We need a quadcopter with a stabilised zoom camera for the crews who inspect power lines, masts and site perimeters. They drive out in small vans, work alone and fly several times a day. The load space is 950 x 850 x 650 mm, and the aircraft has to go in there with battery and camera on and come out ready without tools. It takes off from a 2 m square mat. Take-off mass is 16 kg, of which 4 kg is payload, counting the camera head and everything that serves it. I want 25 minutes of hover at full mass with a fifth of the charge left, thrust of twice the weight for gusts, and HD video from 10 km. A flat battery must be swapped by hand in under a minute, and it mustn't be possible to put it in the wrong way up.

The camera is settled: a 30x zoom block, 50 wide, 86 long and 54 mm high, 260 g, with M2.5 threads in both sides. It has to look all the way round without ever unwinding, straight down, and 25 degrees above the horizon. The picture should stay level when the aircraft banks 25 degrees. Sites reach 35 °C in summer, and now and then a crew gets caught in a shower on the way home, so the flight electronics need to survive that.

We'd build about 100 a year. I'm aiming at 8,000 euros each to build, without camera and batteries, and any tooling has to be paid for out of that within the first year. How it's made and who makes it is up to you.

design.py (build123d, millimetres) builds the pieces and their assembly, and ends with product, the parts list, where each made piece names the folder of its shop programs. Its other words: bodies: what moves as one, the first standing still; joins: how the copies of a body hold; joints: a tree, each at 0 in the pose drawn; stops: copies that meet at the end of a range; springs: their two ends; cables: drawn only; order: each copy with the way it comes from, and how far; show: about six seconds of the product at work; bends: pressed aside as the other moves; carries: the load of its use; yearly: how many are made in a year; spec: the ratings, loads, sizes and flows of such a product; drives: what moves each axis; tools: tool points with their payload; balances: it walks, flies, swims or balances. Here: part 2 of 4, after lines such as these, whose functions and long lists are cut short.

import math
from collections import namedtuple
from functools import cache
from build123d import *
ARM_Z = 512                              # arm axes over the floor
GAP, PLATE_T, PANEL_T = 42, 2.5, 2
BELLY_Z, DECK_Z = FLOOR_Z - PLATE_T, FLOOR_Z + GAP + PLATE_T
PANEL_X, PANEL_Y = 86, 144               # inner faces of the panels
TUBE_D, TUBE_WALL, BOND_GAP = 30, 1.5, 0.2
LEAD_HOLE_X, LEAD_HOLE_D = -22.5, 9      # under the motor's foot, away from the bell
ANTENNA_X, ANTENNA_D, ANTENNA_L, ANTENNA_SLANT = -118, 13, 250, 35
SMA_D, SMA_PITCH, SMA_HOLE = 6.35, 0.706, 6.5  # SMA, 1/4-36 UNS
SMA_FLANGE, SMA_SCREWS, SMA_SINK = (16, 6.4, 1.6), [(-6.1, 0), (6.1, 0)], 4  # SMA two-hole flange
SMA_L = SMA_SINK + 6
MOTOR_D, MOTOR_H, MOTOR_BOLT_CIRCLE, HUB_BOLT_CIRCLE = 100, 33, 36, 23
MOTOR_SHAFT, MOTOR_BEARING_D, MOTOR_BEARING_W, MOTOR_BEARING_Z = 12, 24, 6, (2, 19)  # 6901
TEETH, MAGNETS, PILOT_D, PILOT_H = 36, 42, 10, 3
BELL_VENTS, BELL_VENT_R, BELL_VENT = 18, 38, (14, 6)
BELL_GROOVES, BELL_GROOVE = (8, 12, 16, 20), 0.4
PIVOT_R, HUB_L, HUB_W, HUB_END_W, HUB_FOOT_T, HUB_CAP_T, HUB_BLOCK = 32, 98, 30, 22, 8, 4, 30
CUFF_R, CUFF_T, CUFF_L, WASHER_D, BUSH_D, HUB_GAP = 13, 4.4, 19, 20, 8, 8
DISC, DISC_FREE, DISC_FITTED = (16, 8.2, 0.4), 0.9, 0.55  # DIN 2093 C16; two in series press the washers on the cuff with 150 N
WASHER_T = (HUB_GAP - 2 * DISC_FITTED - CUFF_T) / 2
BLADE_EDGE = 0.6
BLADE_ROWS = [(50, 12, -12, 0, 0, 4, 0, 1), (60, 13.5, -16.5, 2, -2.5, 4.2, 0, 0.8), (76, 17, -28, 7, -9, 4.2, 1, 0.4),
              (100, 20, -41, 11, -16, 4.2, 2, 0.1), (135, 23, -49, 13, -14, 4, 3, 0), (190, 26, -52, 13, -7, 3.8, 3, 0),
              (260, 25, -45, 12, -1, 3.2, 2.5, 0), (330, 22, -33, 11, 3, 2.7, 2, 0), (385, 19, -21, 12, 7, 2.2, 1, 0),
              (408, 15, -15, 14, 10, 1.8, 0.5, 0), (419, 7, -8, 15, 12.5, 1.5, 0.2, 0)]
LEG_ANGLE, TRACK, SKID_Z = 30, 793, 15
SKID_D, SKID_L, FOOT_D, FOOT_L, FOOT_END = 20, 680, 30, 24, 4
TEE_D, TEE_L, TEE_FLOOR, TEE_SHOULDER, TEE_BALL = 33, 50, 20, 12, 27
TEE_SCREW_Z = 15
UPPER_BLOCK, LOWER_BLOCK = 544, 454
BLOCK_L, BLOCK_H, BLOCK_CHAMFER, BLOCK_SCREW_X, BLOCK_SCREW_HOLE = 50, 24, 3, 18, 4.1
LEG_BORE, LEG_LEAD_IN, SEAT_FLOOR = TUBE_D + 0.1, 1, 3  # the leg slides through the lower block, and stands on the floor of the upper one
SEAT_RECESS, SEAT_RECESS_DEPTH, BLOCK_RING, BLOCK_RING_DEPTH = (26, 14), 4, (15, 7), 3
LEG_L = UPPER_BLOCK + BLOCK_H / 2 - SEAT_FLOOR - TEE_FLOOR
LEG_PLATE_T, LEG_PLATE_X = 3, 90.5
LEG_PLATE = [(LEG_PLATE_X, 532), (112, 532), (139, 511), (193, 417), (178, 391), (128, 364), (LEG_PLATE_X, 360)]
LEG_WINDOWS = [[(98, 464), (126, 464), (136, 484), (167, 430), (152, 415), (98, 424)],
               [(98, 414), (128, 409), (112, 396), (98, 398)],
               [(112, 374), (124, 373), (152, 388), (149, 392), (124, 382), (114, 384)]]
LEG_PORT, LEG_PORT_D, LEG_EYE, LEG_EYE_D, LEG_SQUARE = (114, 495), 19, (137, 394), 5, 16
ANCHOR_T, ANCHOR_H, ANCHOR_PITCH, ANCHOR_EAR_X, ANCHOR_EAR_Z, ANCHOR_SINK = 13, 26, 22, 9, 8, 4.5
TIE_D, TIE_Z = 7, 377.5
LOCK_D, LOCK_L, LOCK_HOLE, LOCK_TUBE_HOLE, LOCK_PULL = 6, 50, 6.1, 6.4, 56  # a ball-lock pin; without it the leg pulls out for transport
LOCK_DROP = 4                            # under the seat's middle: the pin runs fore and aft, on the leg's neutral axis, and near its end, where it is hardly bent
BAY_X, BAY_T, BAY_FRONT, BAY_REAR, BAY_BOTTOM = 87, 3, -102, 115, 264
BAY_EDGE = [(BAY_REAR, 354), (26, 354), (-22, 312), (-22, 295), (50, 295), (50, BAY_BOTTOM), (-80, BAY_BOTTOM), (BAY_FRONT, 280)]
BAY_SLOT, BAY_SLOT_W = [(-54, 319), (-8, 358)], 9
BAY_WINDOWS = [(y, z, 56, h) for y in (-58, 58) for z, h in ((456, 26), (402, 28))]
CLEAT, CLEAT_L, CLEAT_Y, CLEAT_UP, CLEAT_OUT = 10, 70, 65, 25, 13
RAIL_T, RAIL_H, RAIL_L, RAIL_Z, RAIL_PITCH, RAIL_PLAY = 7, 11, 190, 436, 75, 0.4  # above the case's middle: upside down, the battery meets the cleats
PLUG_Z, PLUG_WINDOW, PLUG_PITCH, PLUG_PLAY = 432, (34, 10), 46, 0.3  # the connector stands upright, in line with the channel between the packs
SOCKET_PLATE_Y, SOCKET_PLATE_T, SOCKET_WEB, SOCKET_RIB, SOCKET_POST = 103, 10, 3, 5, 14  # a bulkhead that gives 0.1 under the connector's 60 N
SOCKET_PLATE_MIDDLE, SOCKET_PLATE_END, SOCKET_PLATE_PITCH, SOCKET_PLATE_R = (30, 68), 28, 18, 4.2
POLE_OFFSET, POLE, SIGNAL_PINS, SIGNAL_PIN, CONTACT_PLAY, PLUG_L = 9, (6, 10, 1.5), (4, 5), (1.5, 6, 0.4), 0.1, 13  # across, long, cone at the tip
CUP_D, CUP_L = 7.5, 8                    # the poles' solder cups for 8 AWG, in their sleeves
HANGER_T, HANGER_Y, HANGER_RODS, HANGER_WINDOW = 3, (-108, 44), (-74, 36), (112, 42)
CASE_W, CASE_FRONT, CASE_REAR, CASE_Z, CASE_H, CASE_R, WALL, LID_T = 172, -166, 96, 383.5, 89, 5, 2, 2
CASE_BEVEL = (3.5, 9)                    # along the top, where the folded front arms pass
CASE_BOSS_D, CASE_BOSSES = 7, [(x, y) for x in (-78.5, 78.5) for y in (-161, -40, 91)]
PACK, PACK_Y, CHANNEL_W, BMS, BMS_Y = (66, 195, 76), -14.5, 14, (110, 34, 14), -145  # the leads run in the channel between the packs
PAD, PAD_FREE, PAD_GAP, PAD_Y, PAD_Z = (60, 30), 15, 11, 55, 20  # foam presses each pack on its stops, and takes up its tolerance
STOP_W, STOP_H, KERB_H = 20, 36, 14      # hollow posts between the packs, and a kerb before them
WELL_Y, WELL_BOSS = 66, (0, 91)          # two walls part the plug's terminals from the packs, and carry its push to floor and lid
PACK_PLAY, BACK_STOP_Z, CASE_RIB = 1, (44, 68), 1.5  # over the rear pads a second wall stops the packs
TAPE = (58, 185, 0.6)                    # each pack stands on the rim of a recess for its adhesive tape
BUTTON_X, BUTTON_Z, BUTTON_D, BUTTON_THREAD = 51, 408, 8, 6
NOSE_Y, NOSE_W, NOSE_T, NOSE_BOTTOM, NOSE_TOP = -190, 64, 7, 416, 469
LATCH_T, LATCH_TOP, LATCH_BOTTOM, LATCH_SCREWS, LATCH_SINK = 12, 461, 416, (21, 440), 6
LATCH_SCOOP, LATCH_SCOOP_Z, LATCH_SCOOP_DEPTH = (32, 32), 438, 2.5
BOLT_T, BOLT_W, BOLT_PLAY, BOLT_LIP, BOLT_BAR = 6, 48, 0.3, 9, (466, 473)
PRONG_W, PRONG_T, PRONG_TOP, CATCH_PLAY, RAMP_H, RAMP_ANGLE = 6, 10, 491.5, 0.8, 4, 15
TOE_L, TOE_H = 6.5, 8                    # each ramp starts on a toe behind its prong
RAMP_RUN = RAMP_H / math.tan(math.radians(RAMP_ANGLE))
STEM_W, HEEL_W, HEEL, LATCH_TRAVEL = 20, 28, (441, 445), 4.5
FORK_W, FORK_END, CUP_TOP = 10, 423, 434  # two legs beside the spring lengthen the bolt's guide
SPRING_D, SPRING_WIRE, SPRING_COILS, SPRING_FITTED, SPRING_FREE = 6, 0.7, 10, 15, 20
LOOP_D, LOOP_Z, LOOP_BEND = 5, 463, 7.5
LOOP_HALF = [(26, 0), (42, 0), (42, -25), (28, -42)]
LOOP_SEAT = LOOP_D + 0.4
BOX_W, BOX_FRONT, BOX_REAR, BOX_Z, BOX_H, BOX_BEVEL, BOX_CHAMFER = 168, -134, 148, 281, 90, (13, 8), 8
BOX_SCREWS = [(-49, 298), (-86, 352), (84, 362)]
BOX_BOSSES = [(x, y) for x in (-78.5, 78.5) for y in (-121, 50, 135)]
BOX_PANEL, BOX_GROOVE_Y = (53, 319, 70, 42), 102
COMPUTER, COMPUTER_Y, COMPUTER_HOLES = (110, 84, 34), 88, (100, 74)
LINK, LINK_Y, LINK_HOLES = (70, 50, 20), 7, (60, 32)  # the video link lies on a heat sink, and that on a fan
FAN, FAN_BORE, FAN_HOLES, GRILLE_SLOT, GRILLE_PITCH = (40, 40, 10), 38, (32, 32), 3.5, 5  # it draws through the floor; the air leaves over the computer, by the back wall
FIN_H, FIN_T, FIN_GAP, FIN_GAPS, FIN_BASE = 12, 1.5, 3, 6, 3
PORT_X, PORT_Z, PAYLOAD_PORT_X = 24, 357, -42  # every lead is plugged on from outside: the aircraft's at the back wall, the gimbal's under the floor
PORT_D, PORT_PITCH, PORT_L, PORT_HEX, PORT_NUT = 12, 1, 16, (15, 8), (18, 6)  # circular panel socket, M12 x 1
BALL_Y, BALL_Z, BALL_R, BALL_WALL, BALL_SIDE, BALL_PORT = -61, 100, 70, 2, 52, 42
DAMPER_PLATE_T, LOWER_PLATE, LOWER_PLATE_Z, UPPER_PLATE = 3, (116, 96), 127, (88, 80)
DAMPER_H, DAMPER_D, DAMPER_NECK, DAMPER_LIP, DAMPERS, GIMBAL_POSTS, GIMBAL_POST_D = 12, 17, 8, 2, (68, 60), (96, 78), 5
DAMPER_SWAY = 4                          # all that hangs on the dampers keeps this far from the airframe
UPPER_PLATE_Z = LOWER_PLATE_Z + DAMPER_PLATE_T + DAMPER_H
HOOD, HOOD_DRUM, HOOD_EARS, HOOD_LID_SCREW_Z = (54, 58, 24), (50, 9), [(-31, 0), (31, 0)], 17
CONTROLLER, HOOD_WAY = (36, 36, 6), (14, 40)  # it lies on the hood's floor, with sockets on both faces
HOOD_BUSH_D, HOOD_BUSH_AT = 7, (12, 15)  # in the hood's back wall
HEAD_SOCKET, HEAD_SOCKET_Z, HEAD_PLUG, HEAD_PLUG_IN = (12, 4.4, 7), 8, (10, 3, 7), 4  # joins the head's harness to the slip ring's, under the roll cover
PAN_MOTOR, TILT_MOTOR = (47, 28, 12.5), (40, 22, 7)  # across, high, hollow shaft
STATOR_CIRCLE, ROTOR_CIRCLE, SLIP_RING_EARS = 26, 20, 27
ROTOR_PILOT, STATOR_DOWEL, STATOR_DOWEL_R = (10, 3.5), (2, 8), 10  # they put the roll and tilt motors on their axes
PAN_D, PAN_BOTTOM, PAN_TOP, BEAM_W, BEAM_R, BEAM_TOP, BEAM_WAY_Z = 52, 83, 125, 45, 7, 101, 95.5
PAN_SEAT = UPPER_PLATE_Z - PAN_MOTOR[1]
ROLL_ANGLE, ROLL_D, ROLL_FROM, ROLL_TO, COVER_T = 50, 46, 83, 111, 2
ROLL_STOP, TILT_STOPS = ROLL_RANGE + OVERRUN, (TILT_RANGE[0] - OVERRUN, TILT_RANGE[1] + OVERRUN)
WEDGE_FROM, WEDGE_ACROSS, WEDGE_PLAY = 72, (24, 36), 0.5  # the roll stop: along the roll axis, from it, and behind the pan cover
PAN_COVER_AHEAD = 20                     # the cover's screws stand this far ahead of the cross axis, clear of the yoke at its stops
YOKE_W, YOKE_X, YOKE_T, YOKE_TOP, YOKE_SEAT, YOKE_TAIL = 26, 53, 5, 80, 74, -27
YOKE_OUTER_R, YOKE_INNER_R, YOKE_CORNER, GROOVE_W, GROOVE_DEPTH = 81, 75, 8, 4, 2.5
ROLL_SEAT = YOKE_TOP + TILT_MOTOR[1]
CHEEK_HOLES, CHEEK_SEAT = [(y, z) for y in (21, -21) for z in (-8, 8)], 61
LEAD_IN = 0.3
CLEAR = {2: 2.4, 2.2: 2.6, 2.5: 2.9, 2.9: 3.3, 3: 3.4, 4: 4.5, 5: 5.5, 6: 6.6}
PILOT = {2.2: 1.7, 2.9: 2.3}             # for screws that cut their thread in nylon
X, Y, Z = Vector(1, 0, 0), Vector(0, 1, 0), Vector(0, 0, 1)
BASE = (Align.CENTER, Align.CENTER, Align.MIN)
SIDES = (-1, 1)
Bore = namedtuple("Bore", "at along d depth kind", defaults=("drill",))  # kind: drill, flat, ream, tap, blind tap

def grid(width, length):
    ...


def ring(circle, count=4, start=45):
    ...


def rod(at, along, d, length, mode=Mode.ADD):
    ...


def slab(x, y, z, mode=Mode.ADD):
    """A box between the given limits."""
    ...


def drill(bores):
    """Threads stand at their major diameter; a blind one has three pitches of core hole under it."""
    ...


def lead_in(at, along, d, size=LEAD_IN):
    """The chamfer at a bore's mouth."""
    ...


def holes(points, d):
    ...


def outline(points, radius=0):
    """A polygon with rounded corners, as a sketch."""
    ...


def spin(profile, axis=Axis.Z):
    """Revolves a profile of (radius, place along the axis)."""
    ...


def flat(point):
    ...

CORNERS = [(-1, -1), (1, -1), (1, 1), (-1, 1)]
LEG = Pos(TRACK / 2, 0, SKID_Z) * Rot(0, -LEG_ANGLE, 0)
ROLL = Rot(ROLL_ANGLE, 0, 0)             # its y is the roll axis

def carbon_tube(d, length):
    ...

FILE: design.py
def make_antenna_socket():
    """Comes crimped on its coaxial lead, which is fed through clamp and tube from below; z from the flange's back."""
    with BuildPart() as part:
        with BuildSketch():
            SlotOverall(*SMA_FLANGE[:2])
            holes(SMA_SCREWS, CLEAR[2.2])
        extrude(amount=-SMA_FLANGE[2])
        rod((0, 0, 0), -Z, SMA_D, SMA_L)
        rod((0, 0, 0), Z, 4.5, 4)
    return part.part


def make_antenna():
    r = ANTENNA_D / 2
    with BuildPart() as part:
        spin([(0, -6), (SMA_D / 2, -6), (SMA_D / 2, 0), (4, 0), (4, -7), (r - 1, -8), (r, -11), (r, -ANTENNA_L - 5), (0, -ANTENNA_L - 5)])
        split(bisect_by=Plane(Pos(0, 0, -ANTENNA_L) * Rot(0, -ANTENNA_SLANT, 0)), keep=Keep.TOP)
    return part.part


# ======== Motors and propellers
def make_motor_stator():
    """Foot, bearing tube and spider, with the wound teeth."""
    seat, (low, high) = MOTOR_BEARING_D / 2, MOTOR_BEARING_Z
    with BuildPart() as part:
        spin([(seat, 0), (30, 0), (30, 4), (22, 7), (14, 7), (14, 13), (30, 13), (30, 10), (34, 10), (34, 20), (30, 20), (30, 16), (14, 16), (14, high + MOTOR_BEARING_W),
              (seat, high + MOTOR_BEARING_W), (seat, high), (seat - 2, high), (seat - 2, low + MOTOR_BEARING_W), (seat, low + MOTOR_BEARING_W)])
        with Locations((0, 0, 15)):
            with PolarLocations(38, TEETH):
                Box(9, 5, 15)
            with PolarLocations(43.3, TEETH):
                Box(2, 6.4, 10)
        drill([*[Bore((x, y, 0), Z, 4, 7) for x, y in ring(MOTOR_BOLT_CIRCLE)], Bore((LEAD_HOLE_X, 0, 0), Z, LEAD_HOLE_D - 2, 8)])
    return part.part


def make_motor_bearing():
    with BuildPart() as part:
        Cylinder(MOTOR_BEARING_D / 2, MOTOR_BEARING_W, align=BASE)
        Cylinder(MOTOR_SHAFT / 2, MOTOR_BEARING_W, align=BASE, mode=Mode.SUBTRACT)
    return part.part


def make_motor_bell():
    """Bell, magnets, shaft and retaining collar."""
    r, shaft, (low, high) = MOTOR_D / 2, MOTOR_SHAFT / 2 - 0.01, MOTOR_BEARING_Z
    grooves = [at for z in BELL_GROOVES for at in ((r, z), (r - BELL_GROOVE, z + BELL_GROOVE), (r, z + 2 * BELL_GROOVE))]
    with BuildPart() as part:
        spin([(0, 0.5), (7.5, 0.5), (7.5, low), (shaft, low), (shaft, high + MOTOR_BEARING_W), (7.5, high + MOTOR_BEARING_W), (7.5, 26), (20, 26), (24, 30), (45, 27), (47.5, 24),
              (47.5, 5), (40, 3), (40, 1), (46, 1), (r, 4), *grooves, (r, 27), (r - 2, 29), (24, MOTOR_H), (PILOT_D / 2 - 0.02, MOTOR_H),
              (PILOT_D / 2 - 0.02, MOTOR_H + PILOT_H), (0, MOTOR_H + PILOT_H)])
        with Locations((0, 0, 15)):
            with PolarLocations(46.5, MAGNETS):
                Box(3, 5, 11)
        with BuildSketch(Plane.XY.offset(MOTOR_H)):
            with PolarLocations(BELL_VENT_R, BELL_VENTS):
                SlotOverall(*BELL_VENT)
        extrude(amount=-7, mode=Mode.SUBTRACT)
        drill([Bore((x, y, MOTOR_H), -Z, 3, 6.5) for x, y in ring(HUB_BOLT_CIRCLE)])
    return part.part


def hub_outline():
    right = [(HUB_BLOCK / 2, -HUB_W / 2), (HUB_L / 2, -HUB_END_W / 2), (HUB_L / 2, HUB_END_W / 2), (HUB_BLOCK / 2, HUB_W / 2)]
    return outline(right + [(-x, -y) for x, y in right], 8)


HUB_BORES = [*[Bore((x, y, 0), Z, CLEAR[3], HUB_FOOT_T + HUB_GAP) for x, y in ring(HUB_BOLT_CIRCLE)], Bore((0, 0, 0), Z, PILOT_D, HUB_FOOT_T + HUB_GAP, "ream"),
             *[Bore((i * PIVOT_R, 0, 0), Z, 5, HUB_FOOT_T, "tap") for i in SIDES]]


def make_hub():
    with BuildPart() as part:
        extrude(hub_outline(), HUB_FOOT_T, dir=Z)
        with BuildSketch(Plane.XY.offset(HUB_FOOT_T)):
            RectangleRounded(HUB_BLOCK, HUB_W - 6, 5)
        extrude(amount=HUB_GAP)
        drill(HUB_BORES)
        lead_in((0, 0, 0), Z, PILOT_D)
    return part.part


def make_hub_cap():
    with BuildPart() as part:
        with BuildSketch():
            add(hub_outline())
            holes(ring(HUB_BOLT_CIRCLE), CLEAR[3])
            holes([(i * PIVOT_R, 0) for i in SIDES], 5.1)
            holes([(0, 0)], PILOT_D)
            holes([(i * (PIVOT_R - 12), 0) for i in SIDES], 7)
        extrude(amount=HUB_CAP_T)
    return part.part


@cache
def sleeve(outside, inside, length):
    with BuildPart() as part:
        Cylinder(outside / 2, length, align=BASE)
        Cylinder(inside / 2, length, align=BASE, mode=Mode.SUBTRACT)
    return part.part


BLADE_BUSH, BLADE_WASHER = (BUSH_D - 0.15, 5.1, HUB_GAP), (WASHER_D, BUSH_D + 0.2, WASHER_T)  # the bolt is tightened on the bush


def make_blade_bush():
    return sleeve(*BLADE_BUSH)


def make_blade_washer():
    return sleeve(*BLADE_WASHER)


def make_disc_spring():
    outside, inside, thick = DISC
    with BuildPart() as part:
        spin([(outside / 2, 0), (outside / 2, thick), (inside / 2, DISC_FITTED), (inside / 2, DISC_FITTED - thick)])
    return part.part


def even(rows, count):
    """Rows at even steps, on curves that pass through the given ones without overshoot."""
    steps = [math.hypot(b[0] - a[0], 2 * max(abs(v - u) for u, v in zip(a[1:3], b[1:3]))) for a, b in zip(rows, rows[1:])]
    rates = [[(v - u) / h for u, v in zip(a, b)] for a, b, h in zip(rows, rows[1:], steps)]
    slopes = [rates[0], *([2 * p * q / (p + q) if p * q > 0 else 0 for p, q in zip(a, b)] for a, b in zip(rates, rates[1:])), rates[-1]]
    out = []
    for i in range(count):
        s, k = i * sum(steps) / (count - 1), 0
        while k < len(steps) - 1 and s > steps[k]:
            s, k = s - steps[k], k + 1
        t, h = s / steps[k], steps[k]
        out.append([(1 + 2 * t) * (1 - t) ** 2 * a + t * (1 - t) ** 2 * h * p + t * t * (3 - 2 * t) * b + t * t * (t - 1) * h * q
                    for a, b, p, q in zip(rows[k], rows[k + 1], slopes[k], slopes[k + 1])])
    return out


BLADE_STATIONS = even(BLADE_ROWS, 48)
BLADE_CHORD = [(1 - math.cos(math.pi * k / 10)) / 2 for k in range(11)]


def blade_line(row, face):
    """Points from the leading to the trailing edge: of the upper face (1), the camber line (0) or the lower face (-1)."""
    radius, lead, trail, lead_z, trail_z, thick, camber, full = row
    points = []
    for t in BLADE_CHORD:
        swell = full * (4 * t * (1 - t)) ** 0.5 + (1 - full) * 2.87 * t ** 0.6 * (1 - t)
        half = (BLADE_EDGE + (thick - BLADE_EDGE) * swell) / 2
        points.append(Vector(radius - PIVOT_R, lead + (trail - lead) * t, lead_z + (trail_z - lead_z) * t + 4 * camber * t * (1 - t) + face * half))
    return points


def blade_curve(points):
    return Edge.make_spline(points, parameters=[t + k / 10 for k, t in enumerate(BLADE_CHORD)])


def blade_cuff():
    with BuildPart() as part:
        with BuildSketch():
            Circle(CUFF_R)
            Rectangle(CUFF_L, 2 * CUFF_R, align=(Align.MIN, Align.CENTER))
        extrude(amount=CUFF_T / 2, both=True, taper=2)
        drill([Bore((0, 0, -CUFF_T / 2), Z, BUSH_D, CUFF_T)])
    return part.part


@cache
def make_blade_ccw():
    sections = []
    for row in BLADE_STATIONS:
        upper, lower = blade_line(row, 1), blade_line(row, -1)
        sections.append(Face(Wire([blade_curve(upper), Edge.make_line(upper[-1], lower[-1]), blade_curve(lower[::-1]), Edge.make_line(lower[0], upper[0])])))
    with BuildPart() as part:
        add(blade_cuff())
        loft(sections)
    return part.part


def make_blade_cw():
    with BuildPart() as part:
        add(mirror(make_blade_ccw(), Plane.XZ, mode=Mode.PRIVATE))
    return part.part


# ======== Legs
def on_leg(x, z):
    point = (LEG * Pos(x, 0, z)).position
    return point.X, point.Z


LEG_TOP, LOCK_AT = on_leg(0, UPPER_BLOCK), on_leg(0, UPPER_BLOCK - LOCK_DROP)
BLOCK_SCREWS = [on_leg(i * BLOCK_SCREW_X, z) for z in (UPPER_BLOCK, LOWER_BLOCK) for i in SIDES]
ANCHORS = [(PANEL_X + PANEL_T, ARM_Z), (BAY_X + BAY_T, TIE_Z)]
ANCHOR_EARS = [(x + ANCHOR_EAR_X, z + k * ANCHOR_EAR_Z) for x, z in ANCHORS for k in SIDES]
LEG_PLATE_ORIGIN = Pos(-LEG_TOP[0], -LEG_TOP[1])


def make_leg_plate():
    with BuildPart() as part:
        with BuildSketch(LEG_PLATE_ORIGIN):
            add(outline(LEG_PLATE, 4))
            for window in LEG_WINDOWS:
                add(outline(window, 1.6), mode=Mode.SUBTRACT)
            with Locations(Pos(*on_leg(0, LOWER_BLOCK)) * Rot(0, 0, LEG_ANGLE)):
                RectangleRounded(LEG_SQUARE, LEG_SQUARE, 2, mode=Mode.SUBTRACT)
            holes([LEG_PORT], LEG_PORT_D)
            holes([LEG_EYE], LEG_EYE_D)
            holes([LOCK_AT], CLEAR[LOCK_D])
            holes(BLOCK_SCREWS, BLOCK_SCREW_HOLE)
            holes(ANCHOR_EARS, CLEAR[4])
        extrude(amount=LEG_PLATE_T)
    return part.part


ANCHOR_FACE_BORES = [Bore((ANCHOR_T, j * ANCHOR_PITCH / 2, 0), -X, d, depth, kind) for d, depth, kind in ((CLEAR[4], ANCHOR_T, "drill"), (8, ANCHOR_SINK, "flat")) for j in SIDES]
ANCHOR_END_BORES = [Bore((ANCHOR_EAR_X, j * GAP / 2, k * ANCHOR_EAR_Z), -j * Y, 4, 8.5, "blind tap") for j in SIDES for k in SIDES]


def make_leg_anchor():
    with BuildPart() as part:
        slab((0, ANCHOR_T), (-GAP / 2, GAP / 2), (-ANCHOR_H / 2, ANCHOR_H / 2))
        drill(ANCHOR_FACE_BORES + ANCHOR_END_BORES)
    return part.part


BLOCK_BORES = [Bore((i * BLOCK_SCREW_X, j * GAP / 2, 0), -j * Y, 4, 8.5, "blind tap") for i in SIDES for j in SIDES]
LOCK_BORE = Bore((0, GAP / 2, -LOCK_DROP), -Y, LOCK_HOLE, GAP)


def leg_socket(depth):
    """A block between the leg plates, bored from below for the leg."""
    with BuildPart() as part:
        Box(BLOCK_L, GAP, BLOCK_H)
        chamfer(part.edges().filter_by(Axis.Z), BLOCK_CHAMFER)
        drill([Bore((0, 0, -BLOCK_H / 2), Z, LEG_BORE, depth), *BLOCK_BORES])
        lead_in((0, 0, -BLOCK_H / 2), Z, LEG_BORE, LEG_LEAD_IN)
    return part.part


def make_leg_block():
    with BuildPart() as part:
        add(leg_socket(BLOCK_H))
        with BuildSketch(Plane.YZ.offset(BLOCK_L / 2)):
            Circle(BLOCK_RING[0] / 2)
            holes([(0, 0)], BLOCK_RING[1])
        extrude(amount=-BLOCK_RING_DEPTH, mode=Mode.SUBTRACT)
    return part.part


def make_leg_seat():
    with BuildPart() as part:
        add(leg_socket(BLOCK_H - SEAT_FLOOR))
        with BuildSketch(Plane.YZ.offset(BLOCK_L / 2)):
            RectangleRounded(*SEAT_RECESS, 3.5)
        extrude(amount=-SEAT_RECESS_DEPTH, mode=Mode.SUBTRACT)
        drill([LOCK_BORE])
    return part.part


def make_leg_tube():
    with BuildPart() as part:
        add(carbon_tube(TUBE_D, LEG_L))
        drill([Bore((0, -TUBE_D / 2, UPPER_BLOCK - LOCK_DROP - TEE_FLOOR), Y, LOCK_TUBE_HOLE, TUBE_D)])
    return part.part


def make_lock_pin():
    """The two balls at its tip are left out"""
    r = LOCK_D / 2
    with BuildPart() as part:
        spin([(0, 6), (3, 6), (3, 4), (7, 4), (7, 0), (r, 0), (r, -LOCK_L - 4), (r - 0.7, -LOCK_L - 5), (0, -LOCK_L - 5)])
    return part.part


TEE_BORES = [Bore((0, -TEE_D / 2, 0), Y, SKID_D + BOND_GAP, TEE_D), *[Bore((i * TEE_D / 2, 0, TEE_SCREW_Z), -i * X, 3, 7.5, "blind tap") for i in SIDES]]


def make_tee():
    with BuildPart() as part:
        with BuildSketch(Plane.XZ):
            with BuildLine():
                RadiusArc((0, -TEE_BALL / 2), (TEE_BALL / 2, 0), -TEE_BALL / 2)
                Polyline((TEE_BALL / 2, 0), (TEE_D / 2, TEE_SHOULDER), (TEE_D / 2, TEE_L), (0, TEE_L), (0, -TEE_BALL / 2))
            make_face()
        revolve(axis=Axis.Z)
        drill([Bore((0, 0, TEE_FLOOR), Z, TUBE_D + BOND_GAP, TEE_L), *TEE_BORES])
        lead_in((0, 0, TEE_L), -Z, TUBE_D + BOND_GAP)
    return part.part


def make_foot():
    with BuildPart() as part:
        Cylinder(FOOT_D / 2, FOOT_L, align=BASE)
        fillet(part.edges().filter_by(GeomType.CIRCLE), 4)
        drill([Bore((0, 0, 0), Z, SKID_D - 0.8, FOOT_L - FOOT_END)])
    return part.part


# ======== Battery bay; the side plates are drawn in y and z, from the rail's middle
HANGER_ROD_Z = BOX_Z - HANGER_T - TIE_D / 2
RAIL_SCREWS = [(j * RAIL_PITCH, RAIL_Z) for j in (-1, 0, 1)]
CLEAT_SCREWS = [(j * CLEAT_Y + k * CLEAT_OUT, BELLY_Z - CLEAT / 2) for j in SIDES for k in SIDES]
BULKHEAD_SCREWS = [(SOCKET_PLATE_Y + SOCKET_PLATE_T / 2, PLUG_Z + k * SOCKET_PLATE_PITCH / 2) for k in SIDES]


def make_bay_plate():
    with BuildPart() as part:
        with BuildSketch(Pos(0, -RAIL_Z)):
            add(outline([(BAY_FRONT, BELLY_Z), (BAY_REAR, BELLY_Z), *BAY_EDGE], 5))
            SlotCenterPoint([(a + b) / 2 for a, b in zip(*BAY_SLOT)], BAY_SLOT[0], BAY_SLOT_W, mode=Mode.SUBTRACT)
            for y, z, width, height in BAY_WINDOWS:
                with Locations((y, z)):
                    RectangleRounded(width, height, 6, mode=Mode.SUBTRACT)
            holes(RAIL_SCREWS + BOX_SCREWS, CLEAR[3])
            holes(CLEAT_SCREWS + BULKHEAD_SCREWS + [(j * ANCHOR_PITCH / 2, TIE_Z) for j in SIDES] + [(y, HANGER_ROD_Z) for y in HANGER_RODS], CLEAR[4])
        extrude(amount=BAY_T)
    return part.part


CLEAT_BORES = [*[Bore((0, j * CLEAT_UP, CLEAT / 2), -Z, 4, CLEAT, "tap") for j in SIDES], *[Bore((CLEAT / 2, j * CLEAT_OUT, 0), -X, 4, CLEAT, "tap") for j in SIDES]]


def make_cleat():
    with BuildPart() as part:
        Box(CLEAT, CLEAT_L, CLEAT)
        drill(CLEAT_BORES)
    return part.part


RAIL_BORES = [Bore((y, 0, 0), Z, 3, RAIL_T, "tap") for y, _ in RAIL_SCREWS]


def make_rail():
    with BuildPart() as part:
        with BuildSketch() as shape:
            Rectangle(RAIL_L, RAIL_H)
            chamfer(shape.vertices(), 2)
        extrude(amount=RAIL_T)
        drill(RAIL_BORES)
    return part.part


SOCKET_PLATE_BORES = [Bore((0, j * PLUG_PITCH / 2, 0), Z, CLEAR[3], SOCKET_WEB) for j in SIDES]
SOCKET_PLATE_TAPS = [Bore((i * BAY_X, j * SOCKET_PLATE_PITCH / 2, SOCKET_PLATE_T / 2), -i * X, 4, 8.5, "blind tap") for i, j in CORNERS]


def make_socket_plate():
    """Two deep ribs from side to side, and between them a web for the socket; z from its face toward the battery."""
    (middle, high), end, post = (size / 2 for size in SOCKET_PLATE_MIDDLE), SOCKET_PLATE_END / 2, BAY_X - SOCKET_POST
    rim = [(middle, high), (BAY_X, end)]
    inner = [(middle, high - SOCKET_RIB), (post, end + (high - end) * SOCKET_POST / (BAY_X - middle) - SOCKET_RIB)]

    def whole(quarter):
        return [(i * x, j * y) for i, j in CORNERS for x, y in quarter[::-i * j]]

    with BuildPart() as part:
        extrude(outline(whole(rim), 1), SOCKET_PLATE_T, dir=Z)
        extrude(Pos(0, 0, SOCKET_WEB) * outline(whole(inner), SOCKET_PLATE_R), SOCKET_PLATE_T, dir=Z, mode=Mode.SUBTRACT)
        for i in SIDES:
            extrude(outline([(i * x, j * y) for j in SIDES for x, y in inner[::-j]], SOCKET_PLATE_R), SOCKET_WEB, dir=Z, mode=Mode.SUBTRACT)
        with BuildSketch():
            RectangleRounded(*[size + 2 * PLUG_PLAY for size in PLUG_WINDOW], 2.5, rotation=90)
        extrude(amount=SOCKET_WEB, mode=Mode.SUBTRACT)
        drill(SOCKET_PLATE_BORES + SOCKET_PLATE_TAPS)
    return part.part


def connector(body, flange, screw_d):
    """The housing of half a blind-mate battery connector; z from its mating face toward the bay's back."""
    with BuildPart() as part:
        for (low, high), size in ((body, PLUG_WINDOW), (flange, (PLUG_PITCH + 8, PLUG_WINDOW[1] + 3))):
            with BuildSketch(Plane.XY.offset(low)):
                RectangleRounded(*size, 2.5)
            extrude(amount=high - low)
        drill([Bore((i * PLUG_PITCH / 2, 0, flange[0]), Z, screw_d, flange[1] - flange[0]) for i in SIDES])
    return part.part


MATE_Y, MATE_GAP = CASE_REAR + 2, 0.5     # the rails stop the battery before the connector's faces meet
SOCKET_FLANGE, SOCKET_FLANGE_T = SOCKET_PLATE_Y + SOCKET_WEB - MATE_Y, 5
# The short pins mate last and part first: two carry the battery's data, and two tell it that it is home
CONTACTS = [*[((i * POLE_OFFSET, 0), POLE) for i in SIDES], *[(at, SIGNAL_PIN) for at in grid(*SIGNAL_PINS)]]


def make_battery_plug():
    """The live half: its contacts lie sunk in funnelled holes."""
    with BuildPart() as part:
        add(connector((-PLUG_L, 0), (CASE_REAR - MATE_Y, 0), CLEAR[2.9]))
        for i in SIDES:
            rod((i * POLE_OFFSET, 0, -PLUG_L), -Z, CUP_D, CUP_L)
        for (x, y), (d, length, cone) in CONTACTS:
            drill([Bore((x, y, 0), -Z, d + CONTACT_PLAY, length + 1)])
            lead_in((x, y, 0), -Z, d + CONTACT_PLAY, cone)
    return part.part


def make_battery_socket():
    """The aircraft's half, dead without the battery, has the pins."""
    with BuildPart() as part:
        add(connector((MATE_GAP, SOCKET_FLANGE + 6), (SOCKET_FLANGE, SOCKET_FLANGE + SOCKET_FLANGE_T), 3))
        for (x, y), (d, length, cone) in CONTACTS:
            rod((x, y, MATE_GAP), -Z, d, MATE_GAP + length - cone)
            with Locations((x, y, -length)):
                Cone(d / 2 - cone, d / 2, cone, align=BASE)
    return part.part


def make_hanger_plate():
    front, rear = (y - BALL_Y for y in HANGER_Y)
    with BuildPart() as part:
        with BuildSketch():
            with Locations((0, (front + rear) / 2)):
                RectangleRounded(BOX_W - 2 * BOX_CHAMFER, rear - front, 8)
            holes(grid(*GIMBAL_POSTS), CLEAR[3])
            with Locations((0, LINK_Y - BALL_Y)):
                RectangleRounded(*HANGER_WINDOW, 8, mode=Mode.SUBTRACT)
        extrude(amount=HANGER_T)
    return part.part


# ======== Battery; z from the case's underside
def case_plan(inset=0):
    with BuildSketch() as shape:
        with Locations((0, (CASE_FRONT + CASE_REAR) / 2)):
            RectangleRounded(CASE_W - 2 * inset, CASE_REAR - CASE_FRONT - 2 * inset, max(CASE_R - inset, 1))
    return shape.sketch


PACK_X, PACK_FRONT, PACK_REAR = (CHANNEL_W + PACK[0]) / 2, PACK_Y - PACK[1] / 2, PACK_Y + PACK[1] / 2
BATTERY_SCREWS = [*CASE_BOSSES, WELL_BOSS]


def case_body(inset):
    """With inset, the room inside."""
    side, (across, down) = CASE_W / 2 - inset, CASE_BEVEL
    with BuildPart() as body:
        extrude(Pos(0, 0, inset) * case_plan(inset), CASE_H - inset)
        for i in SIDES:
            bevel = outline([(i * side, CASE_H - down), (i * side, CASE_H), (i * (side - across), CASE_H)])
            extrude(Plane.XZ * bevel, -CASE_FRONT, both=True, mode=Mode.SUBTRACT)
    return body.part

def make_battery_case():
    side, rail, groove = CASE_W / 2, RAIL_Z - CASE_Z, BAY_X - RAIL_T - RAIL_PLAY
    nose = (NOSE_BOTTOM - CASE_Z, NOSE_TOP - CASE_Z)
    well, back, top, plug_screws = PLUG_WINDOW[1] / 2 + PLUG_PLAY, PACK_REAR + PACK_PLAY, WALL + PACK[2], [PLUG_Z - CASE_Z + k * PLUG_PITCH / 2 for k in SIDES]
    with BuildPart() as room:
        add(case_body(WALL))
        for x, y in CASE_BOSSES:
            rod((x, y, CASE_H), -Z, CASE_BOSS_D, 14, Mode.SUBTRACT)
            slab((x, math.copysign(side, x)), (y - CASE_BOSS_D / 2, y + CASE_BOSS_D / 2), (CASE_H - 14, CASE_H), Mode.SUBTRACT)
    with BuildPart() as part:
        add(case_body(0))
        fillet(part.edges().group_by(Axis.Z)[0], 3)
        slab((-NOSE_W / 2, NOSE_W / 2), (NOSE_Y, CASE_FRONT), nose)
        add(room.part, mode=Mode.SUBTRACT)
        slab((WALL - NOSE_W / 2, NOSE_W / 2 - WALL), (NOSE_Y + WALL, CASE_FRONT + WALL), (nose[0] + WALL, nose[1] - WALL), Mode.SUBTRACT)
        boss = LATCH_SCREWS[1] - CASE_Z
        slab((1 - NOSE_W / 2, NOSE_W / 2 - 1), (NOSE_Y + 1, NOSE_Y + NOSE_T), (boss - 4, boss + 4))  # the beam that the latch is screwed to
        slab((1 - side, side - 1), (PACK_FRONT - WALL, PACK_FRONT), (WALL, KERB_H))
        with BuildSketch(Plane.XY.offset(WALL)):
            with Locations(*[(0, PACK_Y + j * PAD_Y) for j in SIDES]):
                Rectangle(CHANNEL_W, STOP_W)
                Rectangle(CHANNEL_W - 2 * CASE_RIB, STOP_W - 2 * CASE_RIB, mode=Mode.SUBTRACT)
        extrude(amount=STOP_H - WALL)
        with Locations(*[(i * PACK_X, PACK_Y, WALL - TAPE[2]) for i in SIDES]):
            Box(*TAPE, align=BASE, mode=Mode.SUBTRACT)
        for i in SIDES:  # the terminals' well, and the packs' back stop with its rib
            slab((i * well, i * CHANNEL_W / 2), (WELL_Y, CASE_REAR - 1), (WALL, top))
            slab((i * well, i * (side - 1)), (back, back + CASE_RIB), BACK_STOP_Z)
            slab((i * PACK_X - CASE_RIB / 2, i * PACK_X + CASE_RIB / 2), (back, CASE_REAR - 1), BACK_STOP_Z)
        for z in ((plug_screws[0] - 4, plug_screws[0] + 4), (plug_screws[1] - 4, CASE_H)):
            slab((-CHANNEL_W / 2, CHANNEL_W / 2), (WELL_BOSS[1] - 4, CASE_REAR - 1), z)
        for i in SIDES:  # grooves for the rails, open to the back; their blind ends are the stop
            slab((i * (groove - WALL), i * (side - 1)), (-RAIL_L / 2 - WALL, CASE_REAR - 1), (rail - RAIL_H / 2 - WALL - RAIL_PLAY, rail + RAIL_H / 2 + WALL))
            slab((i * groove, i * side), (-RAIL_L / 2, CASE_REAR), (rail - RAIL_H / 2 - RAIL_PLAY, rail + RAIL_H / 2), Mode.SUBTRACT)
        with BuildSketch(Plane.XZ.offset(-CASE_REAR)):
            with Locations((0, PLUG_Z - CASE_Z)):
                RectangleRounded(*[size + 2 * PLUG_PLAY for size in PLUG_WINDOW], 2.5, rotation=90)
        extrude(amount=WALL, mode=Mode.SUBTRACT)
        drill([Bore((x, y, CASE_H), -Z, PILOT[2.9], 14) for x, y in BATTERY_SCREWS])
        drill([Bore((0, CASE_REAR, z), -Y, PILOT[2.9], 9) for z in plug_screws])
        drill([Bore((i * LATCH_SCREWS[0], NOSE_Y, LATCH_SCREWS[1] - CASE_Z), Y, PILOT[2.9], NOSE_T) for i in SIDES])
        drill([Bore((BUTTON_X, CASE_FRONT, BUTTON_Z - CASE_Z), Y, BUTTON_THREAD + 0.3, WALL)])
    return part.part


def lid(shape, bosses):
    with BuildPart() as part:
        with BuildSketch():
            add(shape)
            holes(bosses, CLEAR[2.9])
        extrude(amount=LID_T)
    return part.part


def make_battery_lid():
    with BuildSketch() as shape:
        with Locations((0, (CASE_FRONT + CASE_REAR) / 2)):
            RectangleRounded(CASE_W - 2 * CASE_BEVEL[0], CASE_REAR - CASE_FRONT, 2)
    return lid(shape.sketch, BATTERY_SCREWS)


def make_pack_pad():
    """As squeezed."""
    with BuildPart() as part:
        Box(*PAD, PAD_GAP + 0.3, align=BASE)
    return part.part


def make_power_button():
    with BuildPart() as part:
        spin([(0, 1.5), (BUTTON_D / 2 - 1, 1.5), (BUTTON_D / 2, 0.5), (BUTTON_D / 2, 0), (BUTTON_THREAD / 2, 0), (BUTTON_THREAD / 2, -8), (2, -8), (2, -12), (0, -12)])
    return part.part


def make_latch_cover():
    """y from the nose's face, z from the loop's axis."""
    half, gap, top, low = NOSE_W / 2, BOLT_W / 2 + 0.5, NOSE_TOP - LOOP_Z, LATCH_BOTTOM - LOOP_Z
    right = [(gap, LATCH_TOP - LOOP_Z), (gap, top), (half, top), (half, -24), (half - 10, low)]
    stem, heel, cup, coil = STEM_W / 2 + BOLT_PLAY, HEEL_W / 2 + BOLT_PLAY, FORK_W / 2 - BOLT_PLAY, SPRING_D / 2 + BOLT_PLAY
    mouth, shoulder, floor, rim, seat = (z - LOOP_Z for z in (LATCH_TOP, HEEL[1], FORK_END - LATCH_TRAVEL, CUP_TOP, HEEL[0] - SPRING_FITTED))
    guide = [(stem + 3, mouth + 1.5), (stem, mouth - 1.5), (stem, shoulder + 1.5), (stem + 1.5, shoulder), (heel, shoulder), (heel, floor), (cup, floor), (cup, rim), (coil, rim), (coil, seat)]
    with BuildPart() as part:
        extrude(Plane.XZ * outline(right + [(-x, z) for x, z in right[::-1]], 2), LATCH_T, dir=-Y)
        chamfer(part.faces().sort_by(Axis.Y)[0].edges(), 1.5)
        with BuildSketch(Plane.XZ.offset(LATCH_T)):
            with Locations((0, LATCH_SCOOP_Z - LOOP_Z)):
                RectangleRounded(*LATCH_SCOOP, 5)
        extrude(amount=-LATCH_SCOOP_DEPTH, taper=30, mode=Mode.SUBTRACT)
        extrude(Plane.XZ * outline(guide + [(-x, z) for x, z in guide[::-1]]), BOLT_T + 2 * BOLT_PLAY, dir=-Y, mode=Mode.SUBTRACT)
        for i in SIDES:  # blind seats for the loop's ends, which the nose closes
            end = i * (LOOP_HALF[0][0] - BOLT_PLAY)
            rod((end, -LOOP_SEAT / 2, 0), i * X, LOOP_SEAT, NOSE_W, Mode.SUBTRACT)
            slab((end, i * half), (-LOOP_SEAT / 2, 0), (-LOOP_SEAT / 2, LOOP_SEAT / 2), Mode.SUBTRACT)
        drill([Bore((i * LATCH_SCREWS[0], y, LATCH_SCREWS[1] - LOOP_Z), -Y, d, LATCH_T) for i in SIDES for y, d in ((0, CLEAR[2.9]), (-LATCH_SINK, 6.2))])
    return part.part


def bolt_outline():
    """z from the loop's axis: forked heel, stem, thumb bar and two prongs."""
    right = [(FORK_W / 2, HEEL[0]), (FORK_W / 2, FORK_END), (HEEL_W / 2, FORK_END), (HEEL_W / 2, HEEL[1]), (STEM_W / 2, HEEL[1]), (STEM_W / 2, BOLT_BAR[0]), (BOLT_W / 2, BOLT_BAR[0]),
             (BOLT_W / 2, PRONG_TOP), (BOLT_W / 2 - PRONG_W, PRONG_TOP), (BOLT_W / 2 - PRONG_W, BOLT_BAR[1])]
    with BuildSketch() as shape:
        add(outline([(x, z - LOOP_Z) for x, z in right + [(-x, z) for x, z in right[::-1]]]))
        inner = [right[k] for k in (0, 4, 5, 9)]
        fillet([v for v in shape.vertices() if any(math.dist((abs(v.X), v.Y + LOOP_Z), p) < 0.01 for p in inner)], 2)
    return shape.sketch


def make_latch_bolt():
    """Drawn lying on its back. The ramps let the battery snap home."""
    top, bar = PRONG_TOP - LOOP_Z, [z - LOOP_Z for z in BOLT_BAR]
    with BuildPart() as part:
        extrude(bolt_outline(), PRONG_T, dir=Z)
        slab((-BOLT_W / 2, BOLT_W / 2), (FORK_END - LOOP_Z, bar[0]), (BOLT_T, PRONG_T), Mode.SUBTRACT)
        slab((-BOLT_W / 2, BOLT_W / 2), bar, (BOLT_T, BOLT_T + BOLT_LIP))
        for i in SIDES:
            slab((i * (BOLT_W / 2 - PRONG_W), i * BOLT_W / 2), (top - TOE_H, top), (-TOE_L, 0))
        extrude(Plane.YZ * outline([(top - RAMP_H, -TOE_L), (top, -TOE_L), (top, RAMP_RUN - TOE_L)]), BOLT_W, both=True, mode=Mode.SUBTRACT)
    return part.part


def make_latch_spring():
    return sleeve(SPRING_D, SPRING_D - 2 * SPRING_WIRE, SPRING_FITTED)


def make_latch_loop():
    with BuildPart() as part:
        with BuildLine(Plane.XZ) as path:
            FilletPolyline(*LOOP_HALF, *[(-x, z) for x, z in LOOP_HALF[::-1]], radius=LOOP_BEND)
        with BuildSketch(Plane.YZ.offset(LOOP_HALF[0][0])):
            Circle(LOOP_D / 2)
        sweep(path=path.line)
    return part.part


# ======== Lower box; z from its underside
def box_plan(inset=0):
    half, front, rear, (across, along) = BOX_W / 2 - inset, BOX_FRONT + inset, BOX_REAR - inset, BOX_BEVEL
    right = [(half - across + inset / 2, front), (half, front + along - inset / 2), (half, rear - along + inset / 2), (half - across + inset / 2, rear)]
    return outline(right + [(-x, y) for x, y in right[::-1]])


# z points out of the box: from the wall's inner face at the circular sockets, and from its outer face at the video link's
PORTS = [Location(Plane((-PORT_X, BOX_REAR - WALL, PORT_Z - BOX_Z), Z, Y)), Location(Plane((PAYLOAD_PORT_X, LINK_Y, WALL), X, -Z))]
LINK_PORT = Location(Plane((PORT_X, BOX_REAR, PORT_Z - BOX_Z), Z, Y))


def make_lower_box():
    side, (panel_y, panel_z, panel_l, panel_h) = BOX_W / 2, BOX_PANEL

    def tub(inset):
        with BuildPart() as body:
            extrude(Pos(0, 0, inset) * box_plan(inset), BOX_H - inset, dir=Z)
            chamfer(body.edges().group_by(Axis.Z)[0], BOX_CHAMFER - inset * 0.6)
        return body.part

    with BuildPart() as part:
        add(tub(0))
        add(tub(WALL), mode=Mode.SUBTRACT)
        for i in SIDES:
            with BuildSketch(Plane.YZ.offset(i * side)):
                with Locations((panel_y, panel_z - BOX_Z)):
                    RectangleRounded(panel_l, panel_h, 3)
            extrude(amount=i * 2, taper=20)
            slab((i * (side - 1), i * side), (BOX_GROOVE_Y - 4, BOX_GROOVE_Y + 4), (BOX_CHAMFER, BOX_H - 18), Mode.SUBTRACT)
            for y, z in BOX_SCREWS:
                rod((i * BAY_X, y, z - BOX_Z), -i * X, 10, 10)
            drill([Bore((i * BAY_X, y, z - BOX_Z), -i * X, 4, 8) for y, z in BOX_SCREWS])
        for x, y in BOX_BOSSES:
            rod((x, y, BOX_H), -Z, 8, 14)
        for x in range(-40, 41, 10):  # vents in the back wall
            slab((x - 1.5, x + 1.5), (BOX_REAR - WALL, BOX_REAR), (20, 60), Mode.SUBTRACT)
        with BuildSketch(Pos(0, LINK_Y)):  # the fan's grille
            with GridLocations(GRILLE_PITCH, 0, FAN_BORE // GRILLE_PITCH, 1):
                Rectangle(GRILLE_SLOT, FAN_BORE)
            Circle(FAN_BORE / 2, mode=Mode.INTERSECT)
        extrude(amount=WALL, mode=Mode.SUBTRACT)
        for port in PORTS:  # a collar keeps each socket from turning
            with BuildSketch(port):
                RegularPolygon(PORT_HEX[0] / 2 + WALL, 6, major_radius=False)
                RegularPolygon(PORT_HEX[0] / 2 + 0.3, 6, major_radius=False, mode=Mode.SUBTRACT)
            extrude(amount=-WALL)
            drill([Bore(port.position, Plane(port).z_dir, PORT_D + 0.4, WALL)])
        with BuildSketch(LINK_PORT):
            SlotOverall(SMA_FLANGE[0] + 4, SMA_FLANGE[1] + 4)
        extrude(amount=-3 * WALL)
        drill([Bore((LINK_PORT * Pos(x, y)).position, -Y, d, 3 * WALL) for (x, y), d in (((0, 0), SMA_HOLE), *[(at, PILOT[2.2]) for at in SMA_SCREWS])])
        drill([Bore((x, y, BOX_H), -Z, PILOT[2.9], 14) for x, y in BOX_BOSSES])
        drill([Bore((x, y + middle, 0), Z, CLEAR[3], WALL) for pattern, middle in ((GIMBAL_POSTS, BALL_Y), (COMPUTER_HOLES, COMPUTER_Y), (FAN_HOLES, LINK_Y)) for x, y in grid(*pattern)])
    return part.part


def make_box_lid():
    return lid(box_plan(), BOX_BOSSES)


HEAT_SINK = (LINK[0], FAN[1], FIN_H + FIN_BASE)
FIN_WAYS = [(k - (FIN_GAPS - 1) / 2) * (FIN_GAP + FIN_T) for k in range(FIN_GAPS)]
HEAT_SINK_BORES = [*[Bore((x, y, 0), Z, 3, 9.5, "blind tap") for x, y in grid(*FAN_HOLES)], *[Bore((x, y, 0), Z, CLEAR[3], HEAT_SINK[2]) for x, y in grid(*LINK_HOLES)]]


def make_heat_sink():
    """z from the fins' tips; the two outer fins are thick, and take the screws."""
    with BuildPart() as part:
        Box(*HEAT_SINK, align=BASE)
        with Locations(*[(0, y) for y in FIN_WAYS]):
            Box(HEAT_SINK[0], FIN_GAP, FIN_H, align=BASE, mode=Mode.SUBTRACT)
        drill(HEAT_SINK_BORES)
    return part.part


def make_fan():
    """Frame, hub and struts; the blades are left out"""
    with BuildPart() as part:
        with BuildSketch():
            RectangleRounded(*FAN[:2], 3)
            holes([(0, 0)], FAN_BORE)
            holes(grid(*FAN_HOLES), CLEAR[3])
        extrude(amount=FAN[2])
        rod((0, 0, 1), Z, FAN_BORE / 2, FAN[2] - 1)
        with Locations((0, 0, FAN[2] - 1.5)):
            with PolarLocations(0, 2, angular_range=180):
                Box(FAN_BORE + 1, 2, 1.5, align=BASE)
    return part.part


def make_box_socket():
    with BuildPart() as part:
        with BuildSketch():
            RegularPolygon(PORT_HEX[0] / 2, 6, major_radius=False)
        extrude(amount=-PORT_HEX[1])
        rod((0, 0, 0), Z, PORT_D, PORT_L)
    return part.part


def angled_plug(body, gland, thread, home):
    """z as its socket's; the lead leaves along x. Coupling nut and body are drawn as one"""
    (d, start, end), (gland_d, reach, place) = body, gland
    with BuildPart() as part:
        rod((0, 0, start), Z, d, end - start)
        fillet(part.edges().sort_by(Axis.Z)[-1], 1)
        rod((0, 0, place), X, gland_d, reach)
        drill([Bore((0, 0, start), Z, thread, home - start)])
    return part.part


# ======== Gimbal
def make_damper_plate():
    with BuildPart() as part:
        with BuildSketch():
            RectangleRounded(*LOWER_PLATE, 6)
            holes([(0, 0)], PAN_D + 2 * DAMPER_SWAY)
            holes(grid(*DAMPERS), DAMPER_NECK)
            holes(grid(*GIMBAL_POSTS), CLEAR[3])
        extrude(amount=DAMPER_PLATE_T)
    return part.part


PAN_PLATE_TAPS = [*[Bore((i * SLIP_RING_EARS / 2, 0, DAMPER_PLATE_T), -Z, 2, DAMPER_PLATE_T, "tap") for i in SIDES],
                  *[Bore((x, y, DAMPER_PLATE_T), -Z, 2.5, DAMPER_PLATE_T, "tap") for x, y in HOOD_EARS]]


def make_pan_plate():
    with BuildPart() as part:
        with BuildSketch():
            RectangleRounded(*UPPER_PLATE, 10)
            holes([(0, 0)], PAN_MOTOR[2])
            holes([(0, -16)], 5)  # for the pan motor's lead
            holes(grid(*DAMPERS), DAMPER_NECK)
            holes(ring(STATOR_CIRCLE), CLEAR[2.5])
        extrude(amount=DAMPER_PLATE_T)
        drill(PAN_PLATE_TAPS)
    return part.part


def make_damper():
    neck, lip, t = DAMPER_NECK / 2, DAMPER_NECK / 2 + DAMPER_LIP, DAMPER_PLATE_T
    end = [(6, 0), (neck, 0), (neck, -t), (lip, -t), (lip, -t - 1), (neck - 0.5, -t - 3), (2, -t - 3)]
    with BuildPart() as part:
        with BuildSketch(Plane.XZ):
            with BuildLine():
                Polyline(*end, *[(r, DAMPER_H - z) for r, z in end[::-1]])
                ThreePointArc((6, DAMPER_H), (DAMPER_D / 2, DAMPER_H / 2), (6, 0))
            make_face()
        revolve(axis=Axis.Z)
    return part.part


HOOD_Z, HOOD_FLOOR = UPPER_PLATE_Z + DAMPER_PLATE_T, HOOD_DRUM[1] + COVER_T


def round_tie_rod(more, mode):
    """The room that the hood leaves round the front tie rod, and so much more; z from the hood's foot."""
    rod((-HOOD[0] / 2, HANGER_RODS[0] - BALL_Y, HANGER_ROD_Z - BALL_Z - HOOD_Z), X, TIE_D + 2 * (DAMPER_SWAY + more), HOOD[0], mode)


def make_gimbal_hood():
    """A drum over the slip ring, and on it a tray for the controller."""
    (width, length, height), (drum_d, drum_h) = HOOD, HOOD_DRUM
    with BuildPart() as part:
        with BuildSketch():
            SlotCenterToCenter(2 * HOOD_EARS[1][0], 9)
        extrude(amount=3)
        Cylinder(drum_d / 2, drum_h, align=BASE)
        Cylinder(drum_d / 2 - COVER_T, drum_h, align=BASE, mode=Mode.SUBTRACT)
        with BuildSketch(Plane.XY.offset(drum_h)):
            RectangleRounded(width, length, 5)
            RectangleRounded(*HOOD_WAY, 5, mode=Mode.SUBTRACT)
        extrude(amount=height - drum_h)
        with BuildSketch(Plane.XY.offset(HOOD_FLOOR)):
            RectangleRounded(width - 2 * COVER_T, length - 2 * COVER_T, 3)
        extrude(amount=height, mode=Mode.SUBTRACT)
        round_tie_rod(COVER_T + 0.2, Mode.SUBTRACT)
        drill([*[Bore((x, y, 0), Z, CLEAR[2.5], 3) for x, y in HOOD_EARS], Bore((-width / 2, 0, HOOD_LID_SCREW_Z), X, CLEAR[2.2], width),
               Bore((HOOD_BUSH_AT[0], length / 2, HOOD_BUSH_AT[1]), -Y, HOOD_BUSH_D, COVER_T)])
    return part.part


def make_hood_lid():
    """A trough crosses it under the tie rod"""
    width, length, height = HOOD
    with BuildPart() as part:
        with BuildSketch(Plane.XY.offset(height)):
            RectangleRounded(width, length, 5)
        extrude(amount=COVER_T)
        round_tie_rod(COVER_T, Mode.ADD)
        round_tie_rod(0, Mode.SUBTRACT)
        split(bisect_by=Plane.XY.offset(height + COVER_T), keep=Keep.BOTTOM)
        for i in SIDES:
            slab((i * (CONTROLLER[0] / 2 + 1.5), i * (width / 2 - COVER_T - 0.1)), (-4, 4), (HOOD_LID_SCREW_Z - 4, height))
        drill([Bore((-width / 2, 0, HOOD_LID_SCREW_Z), X, PILOT[2.2], width)])
    return part.part


@cache
def gimbal_stator(d, height, bore):
    """Foot with encoder and driver, bearing tube and winding; z from the foot."""
    r = bore / 2
    with BuildPart() as part:
        spin([(r, 0), (d / 2, 0), (d / 2, 7), (r + 4, 7), (r + 4, 9), (d / 2 - 3.5, 9), (d / 2 - 3.5, height - 6), (r + 1.5, height - 6), (r + 1.5, 3), (r, 3)])
        drill([Bore((x, y, 0), Z, 2.5, 5.5) for x, y in ring(STATOR_CIRCLE)])
        drill([Bore((i * STATOR_DOWEL_R, 0, 0), Z, STATOR_DOWEL[0], 4) for i in SIDES])
    return part.part


@cache
def gimbal_rotor(d, height, bore):
    """Bell and hollow shaft."""
    r = bore / 2
    with BuildPart() as part:
        spin([(r, 3.05), (r + 1.48, 3.05), (r + 1.48, height - 5.95), (r + 3, height - 5.95), (r + 3, height - 5.5), (d / 2 - 3, height - 5.5), (d / 2 - 3, 7.5), (d / 2, 7.5), (d / 2, height), (r, height)])
        drill([Bore((x, y, height), -Z, 2.5, 5) for x, y in ring(ROTOR_CIRCLE)])
    return part.part


@cache
def piloted_rotor():
    """Of the roll and tilt motors: the hollow shaft stands out as a pilot."""
    (_, height, bore), (d, length) = TILT_MOTOR, ROTOR_PILOT
    r = (d - 0.02) / 2
    with BuildPart() as part:
        add(gimbal_rotor(*TILT_MOTOR))
        spin([(bore / 2, height), (r, height), (r, height + length - LEAD_IN), (r - LEAD_IN, height + length), (bore / 2, height + length)])
    return part.part


def make_slip_ring():
    with BuildPart() as part:
        with BuildSketch():
            Circle(9)
            SlotCenterToCenter(SLIP_RING_EARS, 6)
            holes([(i * SLIP_RING_EARS / 2, 0) for i in SIDES], CLEAR[2])
        extrude(amount=1.5)
        rod((0, 0, 0), -Z, 12, 20)
        drill([Bore((0, 0, -20), Z, 5.04, 6), Bore((0, 0, -18), Z, 9, 16), Bore((0, 0, -2), Z, 3, 4)])
    return part.part


def make_slip_rotor():
    with BuildPart() as part:
        spin([(0, -25), (2.5, -25), (2.5, -18), (4, -18), (4, -2.05), (0, -2.05)])
    return part.part


def on_roll(along, x=0, across=0):
    return (ROLL * Pos(x, along, across)).position


ROLL_AXIS = on_roll(1)
PAN_COVER_R, ROLL_COVER_X = PAN_D / 2 - 5, ROLL_D / 2 - 4.5
PAN_BOSSES = [Rot(0, 0, turn) for turn in (180 + PAN_COVER_AHEAD, -PAN_COVER_AHEAD)]
PAN_COVER_SCREWS = [flat(boss * Pos(PAN_COVER_R, 0)) for boss in PAN_BOSSES]


def roll_wedge():
    """Hangs under the beam; at each end of the roll, a side of the yoke lands flat on one of its flanks."""
    stop = math.radians(ROLL_STOP)
    flank = [((across * math.cos(stop) - YOKE_W / 2) / math.sin(stop), across) for across in WEDGE_ACROSS]
    with BuildPart() as wedge:
        extrude(ROLL * (Plane.XZ.offset(-WEDGE_FROM) * outline(flank + [(-x, z) for x, z in flank[::-1]])), ROLL_TO - WEDGE_FROM, dir=ROLL_AXIS)
        slab((-BEAM_W / 2, BEAM_W / 2), (PAN_D / 2 + WEDGE_PLAY, ROLL_TO), (0, PAN_BOTTOM + 1), Mode.INTERSECT)
    return wedge.part


def make_pan_arm():
    floor = PAN_SEAT - 3
    with BuildPart() as part:
        with BuildSketch(Plane.XZ) as beam:
            with Locations((0, (PAN_BOTTOM + BEAM_TOP) / 2)):
                RectangleRounded(BEAM_W, BEAM_TOP - PAN_BOTTOM - 0.5, BEAM_R)
        extrude(amount=-on_roll(ROLL_TO).Y)
        split(bisect_by=Plane(on_roll(ROLL_TO - 1), z_dir=ROLL_AXIS), keep=Keep.BOTTOM)
        rod((0, 0, PAN_BOTTOM), Z, PAN_D, PAN_TOP - PAN_BOTTOM)
        rod(on_roll(ROLL_FROM), ROLL_AXIS, ROLL_D, ROLL_TO - ROLL_FROM)
        add(roll_wedge())
        drill([Bore((0, 0, PAN_SEAT), Z, PAN_MOTOR[0] + 0.6, PAN_TOP), Bore((0, 0, floor), -Z, PAN_D - 5, floor - PAN_BOTTOM), Bore((0, 0, floor), Z, PAN_MOTOR[2], 3),
               Bore(on_roll(ROLL_SEAT), -ROLL_AXIS, TILT_MOTOR[0] + 1.5, ROLL_SEAT - YOKE_TOP), Bore(on_roll(ROLL_SEAT + 3), ROLL_AXIS, ROLL_D - 4, ROLL_TO),
               Bore(on_roll(ROLL_SEAT), ROLL_AXIS, TILT_MOTOR[2], 3), Bore((0, 0, BEAM_WAY_Z), Y, 5, on_roll(ROLL_SEAT + 6).Y - 12)])
        for i, boss, (x, y) in zip(SIDES, PAN_BOSSES, PAN_COVER_SCREWS):
            rod((x, y, PAN_BOTTOM), Z, 6.5, floor - PAN_BOTTOM)
            with Locations(boss):
                slab((PAN_COVER_R, PAN_D / 2 - 1), (-3.25, 3.25), (PAN_BOTTOM, floor))
            rod(on_roll(ROLL_SEAT + 3, i * ROLL_COVER_X), ROLL_AXIS, 6.5, ROLL_TO - ROLL_SEAT - 3)
            drill([Bore((x, y, PAN_BOTTOM), Z, PILOT[2.2], 7), Bore(on_roll(ROLL_TO, i * ROLL_COVER_X), -ROLL_AXIS, PILOT[2.2], 7)])
        drill([Bore((x, y, floor), Z, CLEAR[2.5], 3) for x, y in ring(ROTOR_CIRCLE)])
        drill([Bore(on_roll(ROLL_SEAT, x, z), ROLL_AXIS, CLEAR[2.5], 3) for x, z in ring(STATOR_CIRCLE)])
    return part.part


def round_cover(d, screws):
    with BuildPart() as part:
        Cylinder(d / 2, COVER_T, align=BASE)
        chamfer(part.edges().sort_by(Axis.Z)[-1], 1)
        drill([Bore((x, y, 0), Z, CLEAR[2.2], COVER_T) for x, y in screws])
    return part.part


def make_pan_cover():
    """Drawn with its outer face up."""
    return round_cover(PAN_D, [(x, -y) for x, y in PAN_COVER_SCREWS])


def make_roll_cover():
    return round_cover(ROLL_D, [(i * ROLL_COVER_X, 0) for i in SIDES])


def make_head_socket():
    """z from its mouth."""
    with BuildPart() as part:
        Box(*HEAD_SOCKET, align=BASE)
        Box(*[size - 0.04 for size in HEAD_PLUG[:2]], HEAD_PLUG_IN, align=BASE, mode=Mode.SUBTRACT)
    return part.part


def make_head_plug():
    with BuildPart() as part:
        Box(*HEAD_PLUG, align=BASE)
    return part.part


def yoke_arch(radius, half, top, corner):
    """A round arch with a flat crown on straight legs; y is the roll axis."""
    with BuildSketch() as shape:
        Circle(radius)
        with Locations((0, top)):
            Rectangle(2 * half, top - YOKE_TAIL, align=(Align.CENTER, Align.MAX), mode=Mode.INTERSECT)
        fillet([v for v in shape.vertices() if v.Y > 0], corner)
    return shape.sketch


YOKE_BORES = [Bore((0, YOKE_TOP, 0), -Y, ROTOR_PILOT[0], YOKE_TOP - YOKE_SEAT, "ream"), *[Bore((x, YOKE_TOP, z), -Y, CLEAR[2.5], YOKE_TOP - YOKE_SEAT) for x, z in ring(ROTOR_CIRCLE)],
              *[Bore((YOKE_X + YOKE_T, y, z), -X, CLEAR[2.5], YOKE_T) for y, z in ring(STATOR_CIRCLE)],
              *[Bore((YOKE_X + YOKE_T, 0, k * STATOR_DOWEL_R), -X, STATOR_DOWEL[0], YOKE_T, "ream") for k in SIDES],
              *[Bore((i * (YOKE_X + YOKE_T), y, z), -i * X, 2.5, YOKE_T, "tap") for i in SIDES for y, z in CHEEK_HOLES]]
GROOVE_CUTTER = 2 * (YOKE_CORNER + GROOVE_DEPTH)


def yoke_groove():
    """The cable's way along the inside of the right leg, from the roll axis out through the tail, so that the harness lies free as the ball slides in."""
    with BuildSketch() as shape:
        add(yoke_arch(YOKE_INNER_R + GROOVE_DEPTH, YOKE_X + GROOVE_DEPTH, YOKE_SEAT + GROOVE_DEPTH, GROOVE_CUTTER / 2))
        Rectangle(YOKE_TOP, 2 * YOKE_TOP, align=(Align.MIN, Align.CENTER), mode=Mode.INTERSECT)
        with Locations((0, YOKE_SEAT - YOKE_CORNER)):
            Circle(GROOVE_CUTTER / 2)
    return shape.sketch
